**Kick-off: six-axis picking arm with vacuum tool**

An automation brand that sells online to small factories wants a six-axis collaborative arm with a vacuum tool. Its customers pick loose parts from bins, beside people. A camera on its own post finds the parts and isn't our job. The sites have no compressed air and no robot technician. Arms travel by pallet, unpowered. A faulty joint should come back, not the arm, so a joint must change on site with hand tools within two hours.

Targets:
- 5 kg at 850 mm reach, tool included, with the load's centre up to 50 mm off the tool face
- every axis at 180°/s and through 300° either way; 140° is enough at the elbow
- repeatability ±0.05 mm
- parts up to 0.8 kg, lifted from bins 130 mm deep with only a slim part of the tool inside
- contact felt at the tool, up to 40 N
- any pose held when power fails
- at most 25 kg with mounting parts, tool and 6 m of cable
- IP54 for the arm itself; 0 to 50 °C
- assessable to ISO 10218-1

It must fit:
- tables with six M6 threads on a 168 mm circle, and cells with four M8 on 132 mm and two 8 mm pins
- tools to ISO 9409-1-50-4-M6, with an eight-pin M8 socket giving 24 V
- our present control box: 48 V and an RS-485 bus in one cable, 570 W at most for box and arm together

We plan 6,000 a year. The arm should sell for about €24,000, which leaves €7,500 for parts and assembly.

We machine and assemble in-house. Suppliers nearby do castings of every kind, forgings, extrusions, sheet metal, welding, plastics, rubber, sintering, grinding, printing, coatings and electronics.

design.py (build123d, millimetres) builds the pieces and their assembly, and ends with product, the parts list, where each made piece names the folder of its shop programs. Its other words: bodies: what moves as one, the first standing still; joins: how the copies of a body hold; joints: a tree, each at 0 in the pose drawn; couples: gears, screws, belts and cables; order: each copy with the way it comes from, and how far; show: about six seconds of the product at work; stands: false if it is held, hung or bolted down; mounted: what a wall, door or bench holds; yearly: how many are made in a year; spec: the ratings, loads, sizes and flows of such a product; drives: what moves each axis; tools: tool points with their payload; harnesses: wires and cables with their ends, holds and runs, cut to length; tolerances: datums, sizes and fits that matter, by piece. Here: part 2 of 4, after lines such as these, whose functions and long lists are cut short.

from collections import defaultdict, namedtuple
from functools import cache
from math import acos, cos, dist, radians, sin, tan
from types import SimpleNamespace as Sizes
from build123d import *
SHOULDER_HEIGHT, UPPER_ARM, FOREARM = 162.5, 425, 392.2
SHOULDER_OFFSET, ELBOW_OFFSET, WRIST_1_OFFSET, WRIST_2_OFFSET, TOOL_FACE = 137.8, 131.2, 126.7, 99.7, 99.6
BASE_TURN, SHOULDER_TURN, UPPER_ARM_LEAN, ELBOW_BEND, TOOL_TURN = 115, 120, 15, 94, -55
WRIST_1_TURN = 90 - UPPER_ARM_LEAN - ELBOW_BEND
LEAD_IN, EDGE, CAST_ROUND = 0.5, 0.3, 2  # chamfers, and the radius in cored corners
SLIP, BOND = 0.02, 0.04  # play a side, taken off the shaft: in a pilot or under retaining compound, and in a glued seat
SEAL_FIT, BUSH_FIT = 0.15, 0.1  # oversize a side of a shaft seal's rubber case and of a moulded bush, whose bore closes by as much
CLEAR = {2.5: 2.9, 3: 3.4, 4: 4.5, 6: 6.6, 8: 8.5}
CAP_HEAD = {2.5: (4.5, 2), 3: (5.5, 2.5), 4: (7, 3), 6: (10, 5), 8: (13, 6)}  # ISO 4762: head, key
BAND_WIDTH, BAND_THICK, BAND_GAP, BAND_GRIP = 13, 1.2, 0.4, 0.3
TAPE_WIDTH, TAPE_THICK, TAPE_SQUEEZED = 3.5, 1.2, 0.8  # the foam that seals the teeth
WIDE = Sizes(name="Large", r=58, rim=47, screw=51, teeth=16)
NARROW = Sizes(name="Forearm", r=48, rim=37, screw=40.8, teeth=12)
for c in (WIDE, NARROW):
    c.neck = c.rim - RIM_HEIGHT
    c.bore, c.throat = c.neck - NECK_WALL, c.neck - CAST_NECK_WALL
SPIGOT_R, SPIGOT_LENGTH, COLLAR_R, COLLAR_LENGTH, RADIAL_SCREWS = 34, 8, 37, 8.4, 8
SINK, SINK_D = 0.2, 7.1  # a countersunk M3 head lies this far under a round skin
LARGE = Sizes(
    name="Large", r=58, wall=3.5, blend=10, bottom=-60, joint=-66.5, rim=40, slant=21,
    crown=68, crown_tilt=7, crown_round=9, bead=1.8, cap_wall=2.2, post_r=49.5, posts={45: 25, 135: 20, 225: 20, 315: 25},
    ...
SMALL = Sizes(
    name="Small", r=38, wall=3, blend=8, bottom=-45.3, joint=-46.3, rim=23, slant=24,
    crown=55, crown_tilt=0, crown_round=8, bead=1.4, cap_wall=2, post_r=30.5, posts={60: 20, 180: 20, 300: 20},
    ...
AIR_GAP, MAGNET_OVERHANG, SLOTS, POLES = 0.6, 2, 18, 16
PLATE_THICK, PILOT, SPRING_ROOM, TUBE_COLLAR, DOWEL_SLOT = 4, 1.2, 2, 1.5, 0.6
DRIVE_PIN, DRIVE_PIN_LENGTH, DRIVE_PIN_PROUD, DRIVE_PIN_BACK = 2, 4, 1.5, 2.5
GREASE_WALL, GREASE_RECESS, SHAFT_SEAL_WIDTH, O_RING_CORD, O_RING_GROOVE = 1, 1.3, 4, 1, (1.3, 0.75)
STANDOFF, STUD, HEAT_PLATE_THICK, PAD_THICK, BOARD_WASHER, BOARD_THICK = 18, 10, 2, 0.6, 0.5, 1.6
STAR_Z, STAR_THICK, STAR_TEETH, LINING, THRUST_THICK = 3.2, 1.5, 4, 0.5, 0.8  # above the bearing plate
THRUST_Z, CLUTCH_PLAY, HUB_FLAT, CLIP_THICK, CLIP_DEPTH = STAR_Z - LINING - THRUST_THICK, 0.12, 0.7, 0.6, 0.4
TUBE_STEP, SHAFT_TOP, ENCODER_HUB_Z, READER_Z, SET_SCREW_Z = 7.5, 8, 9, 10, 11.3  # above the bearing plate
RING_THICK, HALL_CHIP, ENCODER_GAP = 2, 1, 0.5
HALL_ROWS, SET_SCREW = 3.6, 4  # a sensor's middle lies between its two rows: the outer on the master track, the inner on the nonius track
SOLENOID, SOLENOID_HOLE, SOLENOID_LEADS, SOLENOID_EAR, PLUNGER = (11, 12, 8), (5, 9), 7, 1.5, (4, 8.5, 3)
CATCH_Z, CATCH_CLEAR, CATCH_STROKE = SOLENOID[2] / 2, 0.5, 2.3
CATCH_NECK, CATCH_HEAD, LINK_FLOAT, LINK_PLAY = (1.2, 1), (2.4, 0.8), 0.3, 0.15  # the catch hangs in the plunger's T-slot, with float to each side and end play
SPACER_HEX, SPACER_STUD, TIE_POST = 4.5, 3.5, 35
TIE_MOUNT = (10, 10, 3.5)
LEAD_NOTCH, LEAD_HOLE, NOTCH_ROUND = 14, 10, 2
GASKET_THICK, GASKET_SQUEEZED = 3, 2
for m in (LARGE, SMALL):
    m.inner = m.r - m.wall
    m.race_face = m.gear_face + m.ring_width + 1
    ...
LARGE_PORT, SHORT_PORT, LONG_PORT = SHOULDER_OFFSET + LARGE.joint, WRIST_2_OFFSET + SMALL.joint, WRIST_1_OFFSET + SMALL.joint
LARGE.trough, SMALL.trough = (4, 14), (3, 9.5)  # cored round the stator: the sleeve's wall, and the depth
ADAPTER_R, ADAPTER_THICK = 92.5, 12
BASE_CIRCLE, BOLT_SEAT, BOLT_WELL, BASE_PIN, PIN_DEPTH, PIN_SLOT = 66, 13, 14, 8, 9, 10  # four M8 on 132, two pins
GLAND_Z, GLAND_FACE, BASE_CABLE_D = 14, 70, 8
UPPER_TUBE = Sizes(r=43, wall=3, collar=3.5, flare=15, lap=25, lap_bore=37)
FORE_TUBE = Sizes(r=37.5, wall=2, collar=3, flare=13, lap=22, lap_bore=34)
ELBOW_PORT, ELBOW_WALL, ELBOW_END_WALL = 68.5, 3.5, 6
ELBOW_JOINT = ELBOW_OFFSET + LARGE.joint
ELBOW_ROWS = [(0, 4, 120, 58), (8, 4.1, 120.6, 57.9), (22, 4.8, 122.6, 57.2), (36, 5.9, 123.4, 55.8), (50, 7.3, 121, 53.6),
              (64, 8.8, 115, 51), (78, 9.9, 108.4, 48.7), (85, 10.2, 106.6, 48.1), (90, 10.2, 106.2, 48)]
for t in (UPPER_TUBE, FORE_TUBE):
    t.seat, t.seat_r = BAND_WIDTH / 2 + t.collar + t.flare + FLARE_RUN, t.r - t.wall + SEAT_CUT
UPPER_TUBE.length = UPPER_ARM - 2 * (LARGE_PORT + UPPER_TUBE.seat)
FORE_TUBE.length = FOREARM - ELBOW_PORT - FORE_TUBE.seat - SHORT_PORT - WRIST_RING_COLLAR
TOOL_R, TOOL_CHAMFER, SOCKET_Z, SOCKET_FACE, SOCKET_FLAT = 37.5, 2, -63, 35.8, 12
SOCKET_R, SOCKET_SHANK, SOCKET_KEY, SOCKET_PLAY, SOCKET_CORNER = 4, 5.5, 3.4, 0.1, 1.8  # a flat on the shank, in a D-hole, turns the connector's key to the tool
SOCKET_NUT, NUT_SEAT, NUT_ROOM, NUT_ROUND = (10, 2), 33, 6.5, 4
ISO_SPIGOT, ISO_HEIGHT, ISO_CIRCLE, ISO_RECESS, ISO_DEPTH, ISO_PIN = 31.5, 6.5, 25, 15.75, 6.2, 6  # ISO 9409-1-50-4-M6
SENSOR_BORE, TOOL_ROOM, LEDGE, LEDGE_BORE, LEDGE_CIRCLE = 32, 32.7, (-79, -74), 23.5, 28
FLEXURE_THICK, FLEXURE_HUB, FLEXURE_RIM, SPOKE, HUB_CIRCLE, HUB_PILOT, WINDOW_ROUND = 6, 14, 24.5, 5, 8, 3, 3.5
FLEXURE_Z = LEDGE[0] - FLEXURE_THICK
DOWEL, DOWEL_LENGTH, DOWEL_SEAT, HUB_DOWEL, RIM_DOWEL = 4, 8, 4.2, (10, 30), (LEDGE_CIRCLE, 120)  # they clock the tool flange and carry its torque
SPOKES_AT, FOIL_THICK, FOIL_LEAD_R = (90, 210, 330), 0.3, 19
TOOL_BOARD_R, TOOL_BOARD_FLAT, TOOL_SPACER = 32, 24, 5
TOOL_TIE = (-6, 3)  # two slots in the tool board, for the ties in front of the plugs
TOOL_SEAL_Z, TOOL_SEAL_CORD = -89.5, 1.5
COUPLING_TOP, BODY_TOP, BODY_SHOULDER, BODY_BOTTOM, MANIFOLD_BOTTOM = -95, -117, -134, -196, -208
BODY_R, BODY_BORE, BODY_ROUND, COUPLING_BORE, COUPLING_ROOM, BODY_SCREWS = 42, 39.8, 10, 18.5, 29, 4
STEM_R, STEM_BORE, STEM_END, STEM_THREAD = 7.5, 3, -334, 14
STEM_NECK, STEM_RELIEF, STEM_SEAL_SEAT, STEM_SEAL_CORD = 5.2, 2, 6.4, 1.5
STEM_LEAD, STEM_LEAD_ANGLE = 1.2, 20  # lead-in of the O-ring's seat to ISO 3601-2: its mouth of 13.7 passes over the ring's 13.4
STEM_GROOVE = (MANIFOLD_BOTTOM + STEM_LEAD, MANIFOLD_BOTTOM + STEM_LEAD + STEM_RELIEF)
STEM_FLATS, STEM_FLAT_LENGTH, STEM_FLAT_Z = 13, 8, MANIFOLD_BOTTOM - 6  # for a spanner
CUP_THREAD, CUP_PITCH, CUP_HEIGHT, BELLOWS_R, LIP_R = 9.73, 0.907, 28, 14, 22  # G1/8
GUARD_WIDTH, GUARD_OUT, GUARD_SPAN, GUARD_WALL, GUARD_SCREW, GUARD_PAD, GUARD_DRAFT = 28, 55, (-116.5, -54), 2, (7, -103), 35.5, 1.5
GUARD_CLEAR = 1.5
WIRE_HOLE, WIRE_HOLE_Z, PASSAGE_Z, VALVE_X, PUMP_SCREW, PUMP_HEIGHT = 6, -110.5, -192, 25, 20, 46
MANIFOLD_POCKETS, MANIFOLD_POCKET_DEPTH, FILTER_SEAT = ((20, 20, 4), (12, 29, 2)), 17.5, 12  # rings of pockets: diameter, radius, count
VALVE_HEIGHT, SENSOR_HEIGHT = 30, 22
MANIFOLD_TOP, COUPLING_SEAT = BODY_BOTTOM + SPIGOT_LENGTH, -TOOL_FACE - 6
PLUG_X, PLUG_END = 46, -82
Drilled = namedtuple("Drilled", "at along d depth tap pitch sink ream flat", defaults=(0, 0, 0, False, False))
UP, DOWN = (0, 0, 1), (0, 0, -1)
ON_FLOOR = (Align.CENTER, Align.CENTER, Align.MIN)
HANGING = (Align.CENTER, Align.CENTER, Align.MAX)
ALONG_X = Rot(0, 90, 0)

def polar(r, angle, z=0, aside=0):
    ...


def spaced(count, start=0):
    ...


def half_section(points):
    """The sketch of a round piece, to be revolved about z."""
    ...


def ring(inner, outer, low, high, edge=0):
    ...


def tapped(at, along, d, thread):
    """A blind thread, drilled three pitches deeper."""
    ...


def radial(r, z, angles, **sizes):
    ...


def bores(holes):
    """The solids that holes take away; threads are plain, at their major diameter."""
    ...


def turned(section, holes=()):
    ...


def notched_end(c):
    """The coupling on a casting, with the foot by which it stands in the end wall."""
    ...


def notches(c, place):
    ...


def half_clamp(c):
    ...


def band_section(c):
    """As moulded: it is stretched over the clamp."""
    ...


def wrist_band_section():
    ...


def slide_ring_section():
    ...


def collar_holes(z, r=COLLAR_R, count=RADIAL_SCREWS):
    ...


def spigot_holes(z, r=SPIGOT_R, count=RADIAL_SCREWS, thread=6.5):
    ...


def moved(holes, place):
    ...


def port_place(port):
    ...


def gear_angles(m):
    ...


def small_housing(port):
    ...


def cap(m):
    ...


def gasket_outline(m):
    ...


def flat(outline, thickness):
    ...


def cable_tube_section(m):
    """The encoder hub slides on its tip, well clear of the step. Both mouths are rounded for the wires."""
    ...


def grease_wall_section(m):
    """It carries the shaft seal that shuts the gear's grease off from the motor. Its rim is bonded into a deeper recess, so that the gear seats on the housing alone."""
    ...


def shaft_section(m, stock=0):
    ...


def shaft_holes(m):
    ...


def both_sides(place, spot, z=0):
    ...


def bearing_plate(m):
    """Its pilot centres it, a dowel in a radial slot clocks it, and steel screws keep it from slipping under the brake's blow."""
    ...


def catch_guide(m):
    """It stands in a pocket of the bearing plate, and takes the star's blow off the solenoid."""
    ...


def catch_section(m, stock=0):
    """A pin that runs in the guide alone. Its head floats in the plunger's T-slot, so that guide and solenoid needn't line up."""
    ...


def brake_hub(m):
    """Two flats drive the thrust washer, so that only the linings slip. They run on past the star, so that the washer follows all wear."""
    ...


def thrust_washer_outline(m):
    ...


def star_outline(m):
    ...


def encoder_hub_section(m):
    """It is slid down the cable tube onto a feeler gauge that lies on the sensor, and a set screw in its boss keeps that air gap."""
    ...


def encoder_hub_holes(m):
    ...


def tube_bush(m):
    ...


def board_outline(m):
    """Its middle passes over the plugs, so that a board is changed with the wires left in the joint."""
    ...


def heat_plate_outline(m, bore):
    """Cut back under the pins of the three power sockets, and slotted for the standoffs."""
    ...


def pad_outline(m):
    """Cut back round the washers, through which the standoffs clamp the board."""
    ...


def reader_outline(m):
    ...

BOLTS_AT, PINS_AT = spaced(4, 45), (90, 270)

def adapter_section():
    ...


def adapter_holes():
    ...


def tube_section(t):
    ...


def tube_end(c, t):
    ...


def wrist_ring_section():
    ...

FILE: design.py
def elbow_body(inset):
    pivot = Vector(ELBOW_PORT - BAND_WIDTH / 2, 0, BAND_WIDTH / 2 - ELBOW_JOINT)
    with BuildPart() as body:
        for angle, near, far, half in ELBOW_ROWS:
            with BuildSketch(Plane(Pos(pivot) * Rot(0, angle, 0) * Pos(-(near + far) / 2, 0))):
                Ellipse((far - near) / 2 - inset, half - inset)
        loft()
    return body.part


def elbow_room():
    with BuildPart() as room:
        add(elbow_body(ELBOW_WALL))
        split(bisect_by=Plane.XY.offset(BAND_WIDTH / 2 + ELBOW_END_WALL - ELBOW_JOINT))
        split(bisect_by=Plane.YZ.offset(ELBOW_PORT - BAND_WIDTH / 2 - ELBOW_END_WALL), keep=Keep.BOTTOM)
        fillet(room.faces().filter_by(GeomType.PLANE).edges(), CAST_ROUND)
    return room.part


ELBOW_ENDS = ((WIDE, Pos(0, 0, -ELBOW_JOINT) * Rot(180, 0, 0)), (NARROW, port_place(ELBOW_PORT)))


def make_elbow_piece():
    with BuildPart() as elbow:
        add(elbow_body(0))
        for c, place in ELBOW_ENDS:
            add(place * turned(notched_end(c)))
            add(notches(c, place), mode=Mode.SUBTRACT)
            add(place * turned(ring(0, c.throat, -BAND_WIDTH / 2 - ELBOW_END_WALL - 1, 2)), mode=Mode.SUBTRACT)
        add(elbow_room(), mode=Mode.SUBTRACT)
    return elbow.part


# ================================================================ tool end
LEDGE_SCREWS_AT, TOOL_BOARD_AT, HUB_SCREWS_AT = spaced(6, 30), (60, 240, 300), spaced(6)
SOCKET_PLACE = Pos(SOCKET_FACE, 0, SOCKET_Z) * ALONG_X


def tool_housing_section():
    top, low = SMALL.joint, ISO_HEIGHT - TOOL_FACE
    return [(SENSOR_BORE, low, LEAD_IN), (TOOL_R, low, TOOL_CHAMFER), (TOOL_R, top - COLLAR_LENGTH), (COLLAR_R, top - COLLAR_LENGTH), (COLLAR_R, top),
            (SPIGOT_R, top, LEAD_IN), (SPIGOT_R, top - COLLAR_LENGTH), (TOOL_ROOM, top - COLLAR_LENGTH - 1), (TOOL_ROOM, LEDGE[1]),
            (LEDGE_BORE, LEDGE[1], EDGE), (LEDGE_BORE, LEDGE[0], 1.2), (SENSOR_BORE, LEDGE[0])]


def ledge_holes():
    through = LEDGE[1] - LEDGE[0] + 1
    return [*(Drilled(polar(LEDGE_CIRCLE, a, LEDGE[1]), DOWN, CLEAR[3], through) for a in LEDGE_SCREWS_AT),
            *(tapped(polar(LEDGE_CIRCLE, a, LEDGE[1]), DOWN, 2.5, through) for a in TOOL_BOARD_AT), Drilled(polar(*RIM_DOWEL, LEDGE[1]), DOWN, DOWEL, through, ream=True)]


def socket_hole():
    """The connector's D-hole; its flat lies toward the tool."""
    with BuildSketch() as hole:
        Circle(SOCKET_R + SOCKET_PLAY)
        split(bisect_by=Plane.YZ.offset(SOCKET_KEY + SOCKET_PLAY), keep=Keep.BOTTOM)
        fillet(hole.vertices().group_by(Axis.X)[-1], SOCKET_CORNER)
    return hole.sketch


def make_tool_housing():
    with BuildPart() as housing:
        revolve(half_section(tool_housing_section()), Axis.Z)
        with Locations((SOCKET_FACE, 0, SOCKET_Z)):
            Box(5, TOOL_R, SOCKET_FLAT, align=(Align.MIN, Align.CENTER, Align.CENTER), mode=Mode.SUBTRACT)
        with BuildSketch(Plane((NUT_SEAT - NUT_ROUND, 0, SOCKET_Z - NUT_ROOM))):
            SlotCenterToCenter(SOCKET_FLAT, 2 * NUT_ROUND, rotation=90)
        extrude(amount=TOOL_R, mode=Mode.SUBTRACT)
        extrude(SOCKET_PLACE * socket_hole(), SOCKET_SHANK, dir=(-1, 0, 0), mode=Mode.SUBTRACT)
        add(bores(ledge_holes() + collar_holes(SMALL.joint - COLLAR_LENGTH / 2)), mode=Mode.SUBTRACT)
    return housing.part


def flexure_section():
    return [(HUB_PILOT, FLEXURE_Z), (SENSOR_BORE - SLIP, FLEXURE_Z, LEAD_IN), (SENSOR_BORE - SLIP, LEDGE[0], LEAD_IN), (HUB_PILOT, LEDGE[0])]


def flexure_holes():
    return [*(Drilled(polar(HUB_CIRCLE, a, LEDGE[0]), DOWN, CLEAR[3], FLEXURE_THICK + 0.5) for a in HUB_SCREWS_AT),
            *(tapped(polar(LEDGE_CIRCLE, a, LEDGE[0]), DOWN, 3, FLEXURE_THICK + 1) for a in LEDGE_SCREWS_AT),
            *(Drilled(polar(*at, LEDGE[0]), DOWN, DOWEL, depth, ream=True) for at, depth in ((HUB_DOWEL, FLEXURE_THICK + 1), (RIM_DOWEL, DOWEL_SEAT)))]


def flexure_windows():
    with BuildSketch() as windows:
        Circle(FLEXURE_RIM)
        Circle(FLEXURE_HUB, mode=Mode.SUBTRACT)
        with PolarLocations(FLEXURE_RIM - 5, len(SPOKES_AT)):
            Rectangle(20, SPOKE, mode=Mode.SUBTRACT)
        fillet(windows.vertices(), WINDOW_ROUND)
    return windows.sketch.rotate(Axis.Z, SPOKES_AT[0])


def make_sensor_flexure():
    with BuildPart() as flexure:
        revolve(half_section(flexure_section()), Axis.Z)
        extrude(Pos(0, 0, FLEXURE_Z) * flexure_windows(), FLEXURE_THICK, dir=UP, mode=Mode.SUBTRACT)
        add(bores(flexure_holes()), mode=Mode.SUBTRACT)
    return flexure.part


def tool_flange_section():
    face, back, groove = -TOOL_FACE, FLEXURE_Z - 1, SENSOR_BORE - 0.8 * TOOL_SEAL_CORD
    return [(0, face + ISO_DEPTH), (ISO_RECESS, face + ISO_DEPTH), (ISO_RECESS, face, 0.8), (ISO_SPIGOT - SLIP, face, 1), (ISO_SPIGOT - SLIP, TOOL_SEAL_Z - 1),
            (groove, TOOL_SEAL_Z - 1), (groove, TOOL_SEAL_Z + 1), (ISO_SPIGOT - SLIP, TOOL_SEAL_Z + 1), (ISO_SPIGOT - SLIP, back, LEAD_IN), (FLEXURE_HUB - 1, back),
            (FLEXURE_HUB - 1, FLEXURE_Z), (HUB_PILOT - SLIP, FLEXURE_Z), (HUB_PILOT - SLIP, FLEXURE_Z + 3, LEAD_IN), (0, FLEXURE_Z + 3)]


def tool_face_holes():
    return [*(tapped(polar(ISO_CIRCLE, a, -TOOL_FACE), UP, 6, 8)._replace(depth=10.5, sink=8) for a in BOLTS_AT),
            Drilled((ISO_CIRCLE, 0, -TOOL_FACE), UP, ISO_PIN, ISO_DEPTH, ream=True)]


def tool_hub_holes():
    return [*(tapped(polar(HUB_CIRCLE, a, FLEXURE_Z), DOWN, 3, 5) for a in HUB_SCREWS_AT),
            Drilled(polar(*HUB_DOWEL, FLEXURE_Z), DOWN, DOWEL, DOWEL_SEAT, ream=True)]


def tool_board_outline():
    with BuildSketch() as outline:
        Circle(TOOL_BOARD_R)
        with Locations((TOOL_BOARD_FLAT + 10, 0)):
            RectangleRounded(20, 16, NOTCH_ROUND, mode=Mode.SUBTRACT)
        with Locations(polar(FOIL_LEAD_R, SPOKES_AT[0])):
            SlotOverall(15, 6, mode=Mode.SUBTRACT)
        with Locations(both_sides(Pos(), TOOL_TIE)):
            SlotOverall(4.5, 2, mode=Mode.SUBTRACT)
        with Locations([polar(LEDGE_CIRCLE, a) for a in TOOL_BOARD_AT]):
            Circle(1.35, mode=Mode.SUBTRACT)
    return outline.sketch


# ================================================================ vacuum tool
def coupling_section():
    low = BODY_TOP - SPIGOT_LENGTH
    return [(COUPLING_ROOM, low, LEAD_IN), (SPIGOT_R - SLIP, low, LEAD_IN), (SPIGOT_R - SLIP, BODY_TOP), (TOOL_R, BODY_TOP, EDGE), (TOOL_R, COUPLING_TOP, LEAD_IN),
            (ISO_SPIGOT, COUPLING_TOP, LEAD_IN), (ISO_SPIGOT, -TOOL_FACE), (COUPLING_BORE, -TOOL_FACE, EDGE), (COUPLING_BORE, COUPLING_SEAT, LEAD_IN), (COUPLING_ROOM, COUPLING_SEAT)]


def coupling_holes():
    low, seat, holes = BODY_TOP - SPIGOT_LENGTH, COUPLING_SEAT, []
    for a in BOLTS_AT:
        holes += [Drilled(polar(ISO_CIRCLE, a, low), UP, 11, seat - low, flat=True), Drilled(polar(ISO_CIRCLE, a, seat), UP, CLEAR[6], 6.5)]
    return holes


def coupling_side_holes():
    return [Drilled((GUARD_PAD, 0, WIRE_HOLE_Z), (-1, 0, 0), WIRE_HOLE, GUARD_PAD - COUPLING_ROOM + 2),
            *(tapped((GUARD_PAD, side * GUARD_SCREW[0], GUARD_SCREW[1]), (-1, 0, 0), 3, 6) for side in (1, -1))]


def coupling_jig_holes():
    return [Drilled((ISO_CIRCLE, 0, -TOOL_FACE), DOWN, ISO_PIN + 0.1, 7, ream=True),
            *moved(spigot_holes(BODY_TOP - COLLAR_LENGTH / 2, count=BODY_SCREWS), Rot(0, 0, 45))]


def make_tool_coupling():
    with BuildPart() as coupling:
        revolve(half_section(coupling_section()), Axis.Z)
        split(bisect_by=Plane.YZ.offset(GUARD_PAD), keep=Keep.BOTTOM)
        add(bores(coupling_holes() + coupling_side_holes() + coupling_jig_holes()), mode=Mode.SUBTRACT)
    return coupling.part


def body_section():
    return [(BODY_BORE, BODY_BOTTOM, LEAD_IN), (BODY_R, BODY_BOTTOM, EDGE), (BODY_R, BODY_SHOULDER, -BODY_ROUND), (TOOL_R, BODY_TOP - 9, -3),
            (TOOL_R, BODY_TOP, EDGE), (SPIGOT_R, BODY_TOP, LEAD_IN), (SPIGOT_R, BODY_TOP - 10), (BODY_BORE, BODY_SHOULDER - 2)]


def body_holes():
    """Screws at both ends, and three vents for the pump's exhaust at the back"""
    return [*moved(collar_holes(BODY_TOP - COLLAR_LENGTH / 2, TOOL_R, BODY_SCREWS), Rot(0, 0, 45)),
            *collar_holes(BODY_BOTTOM + COLLAR_LENGTH / 2 + EDGE, BODY_R, BODY_SCREWS), *radial(BODY_R, MANIFOLD_TOP + 14, (105, 115, 125), d=3, depth=5)]


def manifold_section(bore=0):
    """The stem's O-ring enters its seat by a cone with both edges rounded."""
    mouth = STEM_SEAL_SEAT + STEM_LEAD * tan(radians(STEM_LEAD_ANGLE))
    seat = [(bore, STEM_GROOVE[1]), (STEM_SEAL_SEAT, STEM_GROOVE[1]), (STEM_SEAL_SEAT, STEM_GROOVE[0], -0.5), (mouth, MANIFOLD_BOTTOM, -0.2)]
    return [*seat, (BODY_R, MANIFOLD_BOTTOM, -BODY_ROUND), (BODY_R, BODY_BOTTOM, EDGE), (BODY_BORE - SLIP, BODY_BOTTOM),
            (BODY_BORE - SLIP, MANIFOLD_TOP, LEAD_IN), (bore, MANIFOLD_TOP)]


def manifold_stem_holes():
    mouth, floor = (0, 0, MANIFOLD_BOTTOM), MANIFOLD_TOP - 2
    return [Drilled(mouth, UP, 12, floor - MANIFOLD_BOTTOM, tap=STEM_THREAD + 1.5, pitch=1, flat=True),
            Drilled((0, 0, floor), UP, 6, MANIFOLD_TOP - floor + 0.5)]


def manifold_pockets():
    return [Drilled(polar(r, a, MANIFOLD_TOP), DOWN, d, MANIFOLD_POCKET_DEPTH, flat=True) for d, r, count in MANIFOLD_POCKETS for a in spaced(count, 180 / count)]


def manifold_jig_holes():
    """A cross passage, plugged at both mouths, joins the pump's port to those of the valve and the sensor."""
    return [*radial(BODY_BORE, PASSAGE_Z, spaced(2), d=4, depth=BODY_BORE, tap=8),
            *(Drilled((side * VALVE_X, 0, MANIFOLD_TOP), DOWN, 5, 6.5, tap=4.2) for side in (1, -1)),
            *(tapped((0, side * PUMP_SCREW, MANIFOLD_TOP), DOWN, 3, 7) for side in (1, -1)),
            *spigot_holes(BODY_BOTTOM + COLLAR_LENGTH / 2 + EDGE, BODY_BORE, BODY_SCREWS, thread=6.9)]


def stem_section():
    """M12 x 1 at the top, with a greased O-ring in its relief, which a collar keeps past the seat's lead-in; G1/8 for the cup at the bottom, with the filter behind it."""
    top, collar, (low, high) = MANIFOLD_BOTTOM + STEM_THREAD, STEM_SEAL_SEAT - 0.1, STEM_GROOVE
    return [(STEM_BORE, STEM_END), (STEM_R, STEM_END, LEAD_IN), (STEM_R, MANIFOLD_BOTTOM), (collar, MANIFOLD_BOTTOM), (collar, low), (STEM_NECK, low),
            (STEM_NECK, high), (6, high), (6, top, 0.8), (STEM_BORE, top)]


def stem_holes():
    return [Drilled((0, 0, STEM_END), UP, CUP_THREAD, FILTER_SEAT, tap=9, pitch=CUP_PITCH)]


def guard_block(inset):
    """The guard's drafted box, from the coupling's flat outward."""
    low, high = GUARD_SPAN
    with BuildPart() as block:
        with BuildSketch(Plane.YZ.offset(GUARD_PAD - inset)):
            with Locations((0, (low + high) / 2)):
                RectangleRounded(GUARD_WIDTH - 2 * inset, high - low - 2 * inset, 5 - inset)
        extrude(amount=GUARD_OUT - GUARD_PAD, taper=GUARD_DRAFT)
        fillet(block.faces().sort_by(Axis.X)[-1].edges(), 3 - inset)
    return block.part


def guard_wells(grow):
    wells = []
    for side in (1, -1):
        floor = Plane((GUARD_PAD + GUARD_WALL * (not grow), side * GUARD_SCREW[0], GUARD_SCREW[1]), z_dir=(1, 0, 0))
        wells.append(Solid.make_cone(3 + grow, 3.4 + grow, GUARD_OUT - GUARD_PAD, floor))
    return wells


def guard_relief():
    """Above the coupling the guard stands as far from the tool housing as from the plug, so that it doesn't bridge the force sensor."""
    return Solid.make_cylinder(TOOL_R + GUARD_CLEAR, 50, Plane.XY.offset(COUPLING_TOP).rotated((0, 0, 180)))


def guard_outside():
    with BuildPart() as outside:
        add(guard_block(0))
        add(guard_wells(0), mode=Mode.SUBTRACT)
    return outside.part


def guard_inside():
    with BuildPart() as inside:
        add(guard_block(GUARD_WALL))
        add(guard_wells(2.2), mode=Mode.SUBTRACT)
        add(bores([Drilled((GUARD_PAD - 1, side * GUARD_SCREW[0], GUARD_SCREW[1]), (1, 0, 0), CLEAR[3], GUARD_WALL + 1) for side in (1, -1)]))
        add(guard_relief())
    return inside.part


def make_plug_guard():
    with BuildPart() as guard:
        add(guard_outside())
        add(guard_inside(), mode=Mode.SUBTRACT)
    return guard.part


# ================================================================ bought parts, drawn to their sizes
def race_vee(m, gap):
    """The raceway between the two rings of the crossed roller bearing."""
    r, mid, half = m.ring_r + 1 + gap, (m.race_face + m.gear_seat - m.hat) / 2, m.ring_width * 0.35
    return [(r, mid - half), (r + half, mid), (r, mid + half)]


def gear_bolt_holes(m):
    return [Drilled(polar(m.gear_circle, a, m.gear_seat), DOWN, CLEAR[m.screw], m.gear_seat - m.race_face) for a in gear_angles(m)]


def outer_race(m):
    top, inner, (width, depth) = m.gear_seat - m.hat, m.ring_r + 1.05, O_RING_GROOVE
    groove = [(m.o_ring_r + width / 2, top), (m.o_ring_r + width / 2, top - depth), (m.o_ring_r - width / 2, top - depth), (m.o_ring_r - width / 2, top)]
    return turned([(inner, m.race_face), (m.gear_r - SLIP, m.race_face, EDGE), (m.gear_r - SLIP, top), *groove, (inner, top), *race_vee(m, 0.05)[::-1]], gear_bolt_holes(m))


def race_threads(m):
    return [Drilled(polar(m.out_circle, a, m.gear_face + m.ring_width), UP, m.screw, 2.5 * m.screw) for a in spaced(m.out_screws)]


def inner_race(m):
    low, top = m.gear_face + m.ring_width, m.gear_seat - m.hat - 0.6
    return turned([(m.pitch_r + 0.7, low), (m.ring_r + 1, low), *race_vee(m, 0), (m.ring_r + 1, top), (m.pitch_r + 0.7, top)], race_threads(m))


def circular_spline(m):
    """It has 202 teeth inside"""
    holes = [Drilled(polar(m.out_circle, a, m.gear_face), UP, CLEAR[m.screw], m.ring_width) for a in spaced(m.out_screws)]
    return turned(ring(m.pitch_r + 0.3, m.ring_r - SLIP, m.gear_face, m.gear_face + m.ring_width, LEAD_IN), holes)


def flexspline(m):
    """A hat with 200 teeth outside its open end"""
    r, low, brim, teeth = m.pitch_r, m.gear_face + 0.5, m.gear_seat - 1, m.gear_face + m.ring_width
    return turned([(r - 0.5, low), (r + 0.2, low), (r + 0.2, teeth), (r, teeth), (r, brim - 0.5), (m.ring_r + 1.5, brim - 0.5), (m.ring_r + 1.5, m.gear_seat - m.hat),
                   (m.gear_r - SLIP, m.gear_seat - m.hat), (m.gear_r - SLIP, m.gear_seat, LEAD_IN), (m.ring_r + 1.5, m.gear_seat), (m.ring_r + 1.5, brim), (r - 0.5, brim)],
                  gear_bolt_holes(m))


def wave_generator(m):
    """The cam, with its keyway, in its flexible ball bearing; it is oval by 0.3 a side"""
    r, low, top = m.pitch_r - 0.55, m.gear_face + 0.8, m.cam_top
    inner, outer = r - 0.2 * m.pitch_r, r - 0.05 * m.pitch_r
    with BuildPart() as cam:
        revolve(half_section([(m.cam_r, low, EDGE), (inner, low), (inner, low + 1), (outer, low + 1), (outer, low), (r, low), (r, top),
                              (outer, top), (outer, top - 1), (inner, top - 1), (inner, top), (m.cam_r, top, LEAD_IN)]), Axis.Z)
        with Locations((m.cam_r, 0, low)):
            Box(2 * (DRIVE_PIN_PROUD + 0.2), DRIVE_PIN + SLIP, top - low, align=ON_FLOOR, mode=Mode.SUBTRACT)
    return cam.part


def stator(m):
    with BuildPart() as stack:
        revolve(half_section(ring(m.gap_r, m.stator_r - SLIP, m.stack_z, m.stack_z + m.stack, EDGE)), Axis.Z)
        with Locations((0, 0, m.stack_z)):
            with PolarLocations(m.gap_r, SLOTS):
                Box(2.4, 1.2, m.stack, align=ON_FLOOR, mode=Mode.SUBTRACT)
    return stack.part


def windings(m):
    with BuildPart() as coils:
        for low, tips in ((m.stack_z - m.winding, m.stack_z - m.winding), (m.stack_z + m.stack, m.winding_top)):
            revolve(half_section(ring(m.gap_r + 1.3, m.stator_r - m.stator_rim, low, low + m.winding, 1)), Axis.Z)
            with Locations((0, 0, tips)):
                with PolarLocations(m.lead_r, SLOTS, 180 / SLOTS):
                    Box(12, 1, m.winding, mode=Mode.SUBTRACT)
    return coils.part


def rotor(m):
    low, height = m.stack_z - MAGNET_OVERHANG, m.stack + 2 * MAGNET_OVERHANG
    with BuildPart() as magnets:
        revolve(half_section(ring(m.rotor_bore, m.gap_r - AIR_GAP, low, low + height, LEAD_IN)), Axis.Z)
        with Locations((0, 0, low)):
            with PolarLocations(m.gap_r - AIR_GAP, POLES):
                Box(4, 0.6, height, align=ON_FLOOR, mode=Mode.SUBTRACT)
    return magnets.part


def ball_bearing_ring(m, outer):
    """The balls and seals are drawn with the outer ring"""
    split_r, w = m.journal_r + 0.32 * (m.bearing_r - m.journal_r), m.bearing_width
    if outer:
        seal_r = m.bearing_r - 1.6
        return turned([(split_r + 0.05, EDGE), (seal_r, EDGE), (seal_r, 0), (m.bearing_r, 0, EDGE), (m.bearing_r, w, EDGE), (seal_r, w), (seal_r, w - EDGE), (split_r + 0.05, w - EDGE)])
    return turned([(m.journal_r, 0, EDGE), (split_r, 0), (split_r, w), (m.journal_r, w, EDGE)])


def wave_spring(m):
    """Drawn as the ring that it fills when it is pressed"""
    return turned(ring(m.bearing_r - 2.5, m.bearing_r - 0.4, 0, SPRING_ROOM))


def disc_spring(m):
    """Drawn as it is fitted, pressed down from its free height between the retaining ring and the thrust washer."""
    sheet, inner, top = m.disc_spring[0], m.hub_r + 0.2, m.disc_spring[2]
    return turned([(inner, 0), (inner + EDGE, 0), (m.clutch_r, top - sheet), (m.clutch_r, top), (m.clutch_r - EDGE, top), (inner, sheet)])


def friction_washer(m):
    return turned(ring(m.hub_r + CLUTCH_PLAY, m.clutch_r, 0, LINING))


def retaining_ring(m):
    """Two turns of flat wire, drawn as one ring"""
    return turned(ring(m.hub_r - CLIP_DEPTH, m.hub_r + 1.1, 0, CLIP_THICK))


def lip_seal(r, seat, w):
    """Its lip is drawn as it lies stretched on the shaft"""
    outer = seat + SEAL_FIT
    return turned([(r + 1, 0), (outer, 0), (outer, w, EDGE), (outer - 1.5, w), (outer - 1.5, 1.2), (r + 1.8, 1.2), (r + 1, w - 0.5), (r, w - 1), (r, w - 1.6)])


def output_seal(m):
    return lip_seal(m.seal_r, m.gear_r + 1, m.seal_width)


def shaft_seal(m):
    return lip_seal(m.shaft_r, m.shaft_seal_r, SHAFT_SEAL_WIDTH)


def o_ring(r, cord):
    with BuildPart() as seal:
        Torus(r, cord / 2)
    return seal.part


def wire_bush(hole, length):
    r = hole / 2
    ribs = [p for z in (-2.4, -0.9) for p in ((r, z - 1), (r + 0.25, z), (r, z))]
    return turned([(r - 1, -length, EDGE), (r, -length, EDGE), *ribs, (r, 0), (r + 0.7, 0), (r + 0.7, 0.8), (r - 1, 0.8, -0.5)])


def coupling_tape(c):
    return turned(ring(c.rim, c.rim + TAPE_THICK, -TAPE_WIDTH / 2, TAPE_WIDTH / 2))


def encoder_ring(m):
    return turned(ring(m.hub_r, m.encoder_r, 0, RING_THICK, EDGE))


def plunger_outline(play=0):
    """Two flats keep the plunger's T-slot upright."""
    with BuildSketch(Plane.YZ) as outline:
        with Locations((0, CATCH_Z)):
            Circle(PLUNGER[0] / 2 + play)
            Rectangle(2 * PLUNGER[0], PLUNGER[2] + 2 * play, mode=Mode.INTERSECT)
    return outline.sketch


def make_brake_solenoid():
    length, width, height = SOLENOID
    with BuildPart() as frame:
        Box(length, width, height, align=(Align.MIN, Align.CENTER, Align.MIN))
        with BuildSketch():
            with Locations((SOLENOID_HOLE[0], 0)):
                SlotCenterToCenter(2 * SOLENOID_HOLE[1], 6, rotation=90)
            with Locations(both_sides(Pos(), SOLENOID_HOLE)):
                Circle(1.35, mode=Mode.SUBTRACT)
        extrude(amount=SOLENOID_EAR)
        extrude(plunger_outline(0.05), PLUNGER[1], dir=(1, 0, 0), mode=Mode.SUBTRACT)
    return frame.part


def make_brake_plunger():
    """Drawn pulled in; without power its spring pushes it out, and the catch in its T-slot between the star's teeth."""
    (neck, lip), (head, head_length) = CATCH_NECK, CATCH_HEAD
    with BuildPart() as plunger:
        extrude(Pos(LINK_PLAY, 0) * plunger_outline(), PLUNGER[1] - LINK_PLAY, dir=(1, 0, 0))
        with BuildSketch():
            Rectangle(2 * lip, neck + 2 * LINK_FLOAT)
            with Locations((lip, 0)):
                Rectangle(head_length + LINK_FLOAT, head + 2 * LINK_FLOAT, align=(Align.MIN, Align.CENTER))
        extrude(amount=SOLENOID[2], mode=Mode.SUBTRACT)
    return plunger.part


def standoff(length, d=3, across=5.5, stud=STUD, depth=7):
    with BuildPart() as post:
        with BuildSketch():
            RegularPolygon(across / 2, 6, major_radius=False, rotation=30)
        extrude(amount=length)
        Cylinder(d / 2, stud, align=HANGING)
        with Locations((0, 0, length)):
            Hole(d / 2, depth)
    return post.part


def spacer(length):
    return standoff(length, 2.5, SPACER_HEX, SPACER_STUD, SPACER_STUD + EDGE)


def make_tie_mount():
    """A self-adhesive saddle; its foam pad is drawn as it lies in a bore"""
    length, width, height = TIE_MOUNT
    with BuildPart() as mount:
        Box(length, width, 1.5, align=ON_FLOOR)
        Box(length - 3, 3, height, align=ON_FLOOR)
        with Locations((0, 0, 1.5)):
            Box(3.2, width, 1.2, align=ON_FLOOR, mode=Mode.SUBTRACT)
        with Locations(Pos(0, 0, NARROW.throat) * ALONG_X):
            Cylinder(NARROW.throat, 2 * length, rotation=(0, 0, 180), mode=Mode.INTERSECT)
    return mount.part


def screw(head, d, length, key, top):
    """head: the outline from the shank up to the top face."""
    with BuildPart() as piece:
        revolve(half_section([(0, -length), (d / 2, -length, 0.12 * d), *head, (0, top)]), Axis.Z)
        with BuildSketch(Plane.XY.offset(top)):
            RegularPolygon(key / 2, 6, major_radius=False)
        extrude(amount=-0.45 * d, mode=Mode.SUBTRACT)
    return piece.part


def cap_screw(d, length):
    across, key = CAP_HEAD[d]
    return screw([(d / 2, 0), (across / 2, 0), (across / 2, d, 0.1 * d)], d, length, key, d)


def pin(d, length):
    return turned(ring(0, d / 2, 0, length, 0.1 * d))


def make_cable_gland():
    with BuildPart() as gland:
        revolve(half_section([(0, -8), (8, -8), (8, 0), (7.6, 0), (7.6, 19), (10, 19), (7.6, 25), (0, 25)]), Axis.Z)
        for low, height in ((0, 3.5), (5.5, 13.5)):
            with BuildSketch(Plane.XY.offset(low)):
                RegularPolygon(9.5, 6, major_radius=False)
            extrude(amount=height)
        Hole(BASE_CABLE_D / 2)
    return gland.part


def make_gauge_foil():
    """Six strain gauge half bridges, two on each spoke, on one flexible carrier. A seventh, on the unstrained hub, completes them all."""
    with BuildPart() as foil:
        with BuildSketch(Plane.XY.offset(LEDGE[0])):
            Circle(FLEXURE_HUB - EDGE)
            Circle(HUB_CIRCLE + 3.3, mode=Mode.SUBTRACT)
            with PolarLocations(FLEXURE_HUB + 3.5, len(SPOKES_AT), SPOKES_AT[0]):
                Rectangle(10, SPOKE - 0.4)
        extrude(amount=FOIL_THICK)
    return foil.part


def make_tool_connector():
    """M8 panel connector, IEC 61076-2-104, with a gasket under its collar and a flat on its shank."""
    with BuildPart() as connector:
        revolve(half_section([(0, -SOCKET_SHANK), (SOCKET_R, -SOCKET_SHANK, EDGE), (SOCKET_R, 0), (5, 0), (5, 2), (4, 2), (4, 8, EDGE), (2.8, 8), (2.8, 3), (0, 3)]), Axis.Z)
        with Locations((SOCKET_KEY + 1, 0, 0)):
            Box(2, 2 * SOCKET_R, SOCKET_SHANK, align=HANGING, mode=Mode.SUBTRACT)
    return connector.part


def make_connector_nut():
    with BuildPart() as nut:
        with BuildSketch():
            RegularPolygon(SOCKET_NUT[0] / 2, 6, major_radius=False)
            Circle(SOCKET_R, mode=Mode.SUBTRACT)
        extrude(amount=SOCKET_NUT[1])
    return nut.part


def make_tool_plug():
    with BuildPart() as plug:
        with Locations(Pos(SOCKET_FACE + 2, 0, SOCKET_Z) * ALONG_X):
            Cylinder(5, 13, align=ON_FLOOR)
        with Locations((PLUG_X, 0, PLUG_END)):
            Cone(3.5, 4.5, SOCKET_Z - PLUG_END, align=ON_FLOOR)
        with Locations(Pos(SOCKET_FACE + 2, 0, SOCKET_Z) * ALONG_X):
            Cylinder(4, 6.5, align=ON_FLOOR, mode=Mode.SUBTRACT)
    return plug.part


def make_vacuum_pump():
    with BuildPart() as pump:
        with BuildSketch():
            SlotCenterToCenter(2 * PUMP_SCREW, 10, rotation=90)
        extrude(amount=4)
        with BuildSketch():
            RectangleRounded(30, 30, 4)
        extrude(amount=20)
        Cylinder(13.5, PUMP_HEIGHT, align=ON_FLOOR)
        revolve(half_section(ring(4.35, 5.65, 0, O_RING_GROOVE[1])), Axis.Z, mode=Mode.SUBTRACT)
        add(bores([Drilled((0, 0, 0), UP, 5, 8), Drilled((0, 15, 14), (0, -1, 0), 4, 6),
                   *(Drilled((0, side * PUMP_SCREW, 0), UP, CLEAR[3], 5) for side in (1, -1))]), mode=Mode.SUBTRACT)
    return pump.part


def ported(r, height):
    """A valve or sensor that screws into an M5 port."""
    return turned([(1, -3), (2.5, -3), (2.5, 0), (r, 0), (r, height, 1), (0, height), (0, 4), (1, 4)])


def make_cup_fitting():
    with BuildPart() as fitting:
        Cylinder(CUP_THREAD / 2, 7.5, align=ON_FLOOR)
        with BuildSketch():
            RegularPolygon(7, 6, major_radius=False)
        extrude(amount=-7)
        Cylinder(4, 12, align=HANGING)
        Hole(2)
    return fitting.part

def make_cup_bellows():
    r = BELLOWS_R
    return turned([(4, -7), (4, -12), (r - 2, -16), (r - 6, -20.5), (r - 6, -22), (r - 2, -22), (r - 3, -20), (r + 0.8, -16, -2), (r - 3, -9.5, -4), (7, -7)])


def make_cup_lip():
    r = BELLOWS_R
    return turned([(r - 6, -22), (r - 6, -24), (r, -24.5), (LIP_R - 1, -CUP_HEIGHT), (LIP_R, -CUP_HEIGHT), (LIP_R, 1 - CUP_HEIGHT), (r, -22)])


# ================================================================ the pieces of each family
def make_large_cap():
    return cap(LARGE)


def make_small_cap():
    return cap(SMALL)


def make_large_cap_gasket():
    return flat(gasket_outline(LARGE), GASKET_THICK)


def make_small_cap_gasket():
    return flat(gasket_outline(SMALL), GASKET_THICK)


def make_large_cable_tube():
    return turned(cable_tube_section(LARGE))


def make_small_cable_tube():
    return turned(cable_tube_section(SMALL))


def make_large_motor_shaft():
    return turned(shaft_section(LARGE), shaft_holes(LARGE))


def make_small_motor_shaft():
    return turned(shaft_section(SMALL), shaft_holes(SMALL))


def make_large_grease_wall():
    return turned(grease_wall_section(LARGE))


def make_small_grease_wall():
    return turned(grease_wall_section(SMALL))


def make_large_bearing_plate():
    return bearing_plate(LARGE)


def make_small_bearing_plate():
    return bearing_plate(SMALL)


def make_large_catch_guide():
    return catch_guide(LARGE)


def make_small_catch_guide():
    return catch_guide(SMALL)


def make_large_brake_catch():
    return turned(catch_section(LARGE))


def make_small_brake_catch():
    return turned(catch_section(SMALL))


def make_large_brake_hub():
    return brake_hub(LARGE)


def make_small_brake_hub():
    return brake_hub(SMALL)


def make_large_brake_star():
    return flat(star_outline(LARGE), STAR_THICK)


def make_small_brake_star():
    return flat(star_outline(SMALL), STAR_THICK)


def make_large_encoder_hub():
    return turned(encoder_hub_section(LARGE), encoder_hub_holes(LARGE))


def make_small_encoder_hub():
    return turned(encoder_hub_section(SMALL), encoder_hub_holes(SMALL))


def make_large_heat_plate():
    return flat(heat_plate_outline(LARGE, LARGE.tube_r), HEAT_PLATE_THICK)


def make_small_heat_plate():
    return flat(heat_plate_outline(SMALL, SMALL.tube_r), HEAT_PLATE_THICK)


def make_large_thermal_pad():
    return flat(pad_outline(LARGE), PAD_THICK)


def make_small_thermal_pad():
    return flat(pad_outline(SMALL), PAD_THICK)


def make_large_drive_board():
    return flat(board_outline(LARGE), BOARD_THICK)


def make_small_drive_board():
    return flat(board_outline(SMALL), BOARD_THICK)


def make_large_crossed_roller_outer_ring():
    return outer_race(LARGE)


def make_small_crossed_roller_outer_ring():
    return outer_race(SMALL)


def make_large_crossed_roller_inner_ring():
    return inner_race(LARGE)


def make_small_crossed_roller_inner_ring():
    return inner_race(SMALL)


def make_large_circular_spline():
    return circular_spline(LARGE)


def make_small_circular_spline():
    return circular_spline(SMALL)


def make_large_flexspline():
    return flexspline(LARGE)


def make_small_flexspline():
    return flexspline(SMALL)


def make_large_wave_generator():
    return wave_generator(LARGE)


def make_small_wave_generator():
    return wave_generator(SMALL)


def make_large_stator():
    return stator(LARGE)


def make_small_stator():
    return stator(SMALL)


def make_large_stator_windings():
    return windings(LARGE)


def make_small_stator_windings():
    return windings(SMALL)


def make_large_rotor():
    return rotor(LARGE)


def make_small_rotor():
    return rotor(SMALL)


def make_large_shaft_bearing_inner_ring():
    return ball_bearing_ring(LARGE, outer=False)


def make_small_shaft_bearing_inner_ring():
    return ball_bearing_ring(SMALL, outer=False)


def make_large_shaft_bearing_outer_ring():
    return ball_bearing_ring(LARGE, outer=True)


def make_small_shaft_bearing_outer_ring():
    return ball_bearing_ring(SMALL, outer=True)


def make_large_wave_spring():
    return wave_spring(LARGE)


def make_small_wave_spring():
    return wave_spring(SMALL)


def make_large_output_seal():
    return output_seal(LARGE)


def make_small_output_seal():
    return output_seal(SMALL)


def make_large_gear_o_ring():
    return o_ring(LARGE.o_ring_r, O_RING_CORD)


def make_small_gear_o_ring():
    return o_ring(SMALL.o_ring_r, O_RING_CORD)


def make_large_shaft_seal():
    return shaft_seal(LARGE)


def make_small_shaft_seal():
    return shaft_seal(SMALL)


def make_large_disc_spring():
    return disc_spring(LARGE)


def make_small_disc_spring():
    return disc_spring(SMALL)


def make_large_friction_washer():
    return friction_washer(LARGE)


def make_small_friction_washer():
    return friction_washer(SMALL)


def make_large_thrust_washer():
    return flat(thrust_washer_outline(LARGE), THRUST_THICK)


def make_small_thrust_washer():
    return flat(thrust_washer_outline(SMALL), THRUST_THICK)


def make_large_retaining_ring():
    return retaining_ring(LARGE)


def make_small_retaining_ring():
    return retaining_ring(SMALL)


def make_large_tube_bush():
    return tube_bush(LARGE)


def make_small_tube_bush():
    return tube_bush(SMALL)


def make_large_encoder_ring():
    return encoder_ring(LARGE)


def make_small_encoder_ring():
    return encoder_ring(SMALL)


def make_small_housing():
    return small_housing(SHORT_PORT)


def make_wrist_2_housing():
    return small_housing(LONG_PORT)


def make_large_half_clamp():
    return half_clamp(WIDE)


def make_forearm_half_clamp():
    return half_clamp(NARROW)


def make_large_band():
    return turned(band_section(WIDE))


def make_forearm_band():
    return turned(band_section(NARROW))


def make_wrist_band():
    return turned(wrist_band_section())


def make_slide_ring():
    return turned(slide_ring_section())


def make_encoder_reader_board():
    return flat(reader_outline(LARGE), BOARD_THICK)


def make_wrist_reader_board():
    return flat(reader_outline(SMALL), BOARD_THICK)


def make_adapter_plate():
    return turned(adapter_section(), adapter_holes())


def make_upper_arm_tube():
    return turned(tube_section(UPPER_TUBE))


def make_forearm_tube():
    return turned(tube_section(FORE_TUBE))


def make_upper_arm_flare():
    return tube_end(WIDE, UPPER_TUBE)


def make_forearm_flare():
    return tube_end(NARROW, FORE_TUBE)


def make_forearm_spigot():
    return turned(wrist_ring_section(), spigot_holes(-COLLAR_LENGTH / 2))


def make_tool_flange():
    return turned(tool_flange_section(), tool_face_holes() + tool_hub_holes())


def make_tool_board():
    return flat(tool_board_outline(), BOARD_THICK)


def make_pump_housing():
    return turned(body_section(), body_holes())


def make_manifold():
    return turned(manifold_section(), manifold_stem_holes() + manifold_pockets() + manifold_jig_holes())


def make_suction_stem():
    with BuildPart() as stem:
        add(turned(stem_section(), stem_holes()))
        with Locations((0, 0, STEM_FLAT_Z)):
            with PolarLocations(STEM_FLATS / 2 + 2, 2):
                Box(4, 2 * STEM_R, STEM_FLAT_LENGTH, mode=Mode.SUBTRACT)
    return stem.part


def make_plate_standoff():
    return standoff(STANDOFF)


def make_cap_standoff_20():
    return standoff(20)


def make_cap_standoff_25():
    return standoff(25)


def make_lead_bush():
    return wire_bush(LEAD_HOLE, PLATE_THICK)


def make_tool_wire_bush():
    return wire_bush(WIRE_HOLE, 7)


def make_large_coupling_tape():
    return coupling_tape(WIDE)


def make_forearm_coupling_tape():
    return coupling_tape(NARROW)


def make_drive_pin():
    return pin(DRIVE_PIN, DRIVE_PIN_LENGTH)


def make_board_washer():
    return turned(ring(1.6, 3.5, 0, BOARD_WASHER))


def make_stem_o_ring():
    return o_ring((STEM_NECK + STEM_SEAL_SEAT) / 2, STEM_SEAL_CORD)


def make_reader_spacer():
    return spacer(READER_Z)


def make_board_spacer():
    return spacer(TOOL_SPACER)


def make_tie_post():
    return spacer(TIE_POST)


def make_countersunk_screw():
    return screw([(1.5, -1.86), (3.36, 0)], 3, 8, 2, 0)


def make_cap_screw():
    return screw([(1.5, 0), (2.85, 0), (2.85, 0.3), (2.2, 1.2), (1.3, 1.65)], 3, 6, 2, 1.65)


def make_passage_plug():
    return screw([(2, 0)], 4, 5, 2, 0)


def make_screw_m2_5x5():
    return cap_screw(2.5, 5)


def make_set_screw():
    return screw([(1.5, 0)], 3, SET_SCREW, 1.5, 0)


def make_screw_m3x10():
    return cap_screw(3, 10)


def make_screw_m3x16():
    return cap_screw(3, 16)


def make_screw_m3x20():
    return cap_screw(3, 20)


def make_screw_m4x6():
    return cap_screw(4, 6)


def make_screw_m4x12():
    return cap_screw(4, 12)


def make_screw_m4x20():
    return cap_screw(4, 20)


def make_screw_m4x25():
    return cap_screw(4, 25)


def make_screw_m4x30():
    return cap_screw(4, 30)


def make_screw_m6x12():
    return cap_screw(6, 12)


def make_screw_m8x25():
    return cap_screw(8, 25)


def make_flange_dowel():
    return pin(DOWEL, DOWEL_LENGTH)


def make_plate_dowel():
    return pin(DOWEL, DOWEL_LENGTH)


def make_base_pin():
    return pin(BASE_PIN, 16)


def make_tool_pin():
    return pin(ISO_PIN, 10)


def make_tool_flange_o_ring():
    return o_ring(SENSOR_BORE - 0.3 * TOOL_SEAL_CORD, TOOL_SEAL_CORD)


def make_pump_o_ring():
    return o_ring(5, O_RING_CORD)


def make_release_valve():
    return ported(7.5, VALVE_HEIGHT)


def make_pressure_sensor():
    return ported(6, SENSOR_HEIGHT)


def make_filter_disc():
    return turned(ring(0, 4.45, -4.4, 0, EDGE))


def make_earth_washer():
    return turned(ring(2.15, 4.5, 0, 0.8))


# ================================================================ where the axes lie
BASE_FRAME = Pos(0, 0, ADAPTER_THICK) * Rot(0, 0, BASE_TURN)
AXIS_1 = Pos(0, 0, ADAPTER_THICK + SHOULDER_HEIGHT) * Rot(0, 0, SHOULDER_TURN)
AXIS_2 = AXIS_1 * port_place(SHOULDER_OFFSET) * Rot(0, 0, 180 - UPPER_ARM_LEAN)
AXIS_3 = AXIS_2 * Pos(UPPER_ARM, 0, 0) * Rot(0, 0, 180)
ELBOW_FRAME = AXIS_3 * Pos(0, 0, -ELBOW_OFFSET) * Rot(180, 0, 0) * Rot(0, 0, 180 + ELBOW_BEND)
AXIS_4 = ELBOW_FRAME * Pos(FOREARM, 0, 0) * Rot(0, 0, 180)
AXIS_5 = AXIS_4 * Pos(0, 0, -WRIST_1_OFFSET) * Rot(0, 0, 180 + WRIST_1_TURN) * Rot(0, -90, 0)
AXIS_6 = AXIS_5 * Pos(0, 0, -WRIST_2_OFFSET) * Rot(0, 0, 90) * Rot(0, -90, 0)
TOOL_FRAME = AXIS_6 * Rot(0, 0, TOOL_TURN)

# ================================================================ copies, joins and order of assembly
PLACES, BODIES, JOINS, JOINTS, COUPLES, DRIVES, ORDER = defaultdict(list), defaultdict(list), [], [], [], [], []


def copy_of(piece, place, body):
    PLACES[piece].append(place)
    BODIES[body].append(f"{piece}-{len(PLACES[piece])}")
    return BODIES[body][-1]


def copies(piece, shape):
    return [place * shape for place in PLACES[piece]]


def point(frame, *at):
    return [round(v, 3) for v in (frame * Pos(*at)).position]


def way(frame, *along):
    return [round(v, 6) for v in (frame * Pos(*along)).position - frame.position]


def put(names, frame, along=UP, travel=90):
    return {"put": [names] if isinstance(names, str) else names, "from": way(frame, *along), "travel": travel}


def screws(piece, places, body, travel=60):
    """Parallel screws, driven in one step."""
    return put([copy_of(piece, p, body) for p in places], places[0], travel=travel)


def radial_screws(frame, holes, body):
    return [screws("Countersunk screw", [frame * Plane(Vector(h.at) + Vector(h.along) * SINK, z_dir=-Vector(h.along)).location], body, 12) for h in holes]


FLIPPED = Rot(180, 0, 0)
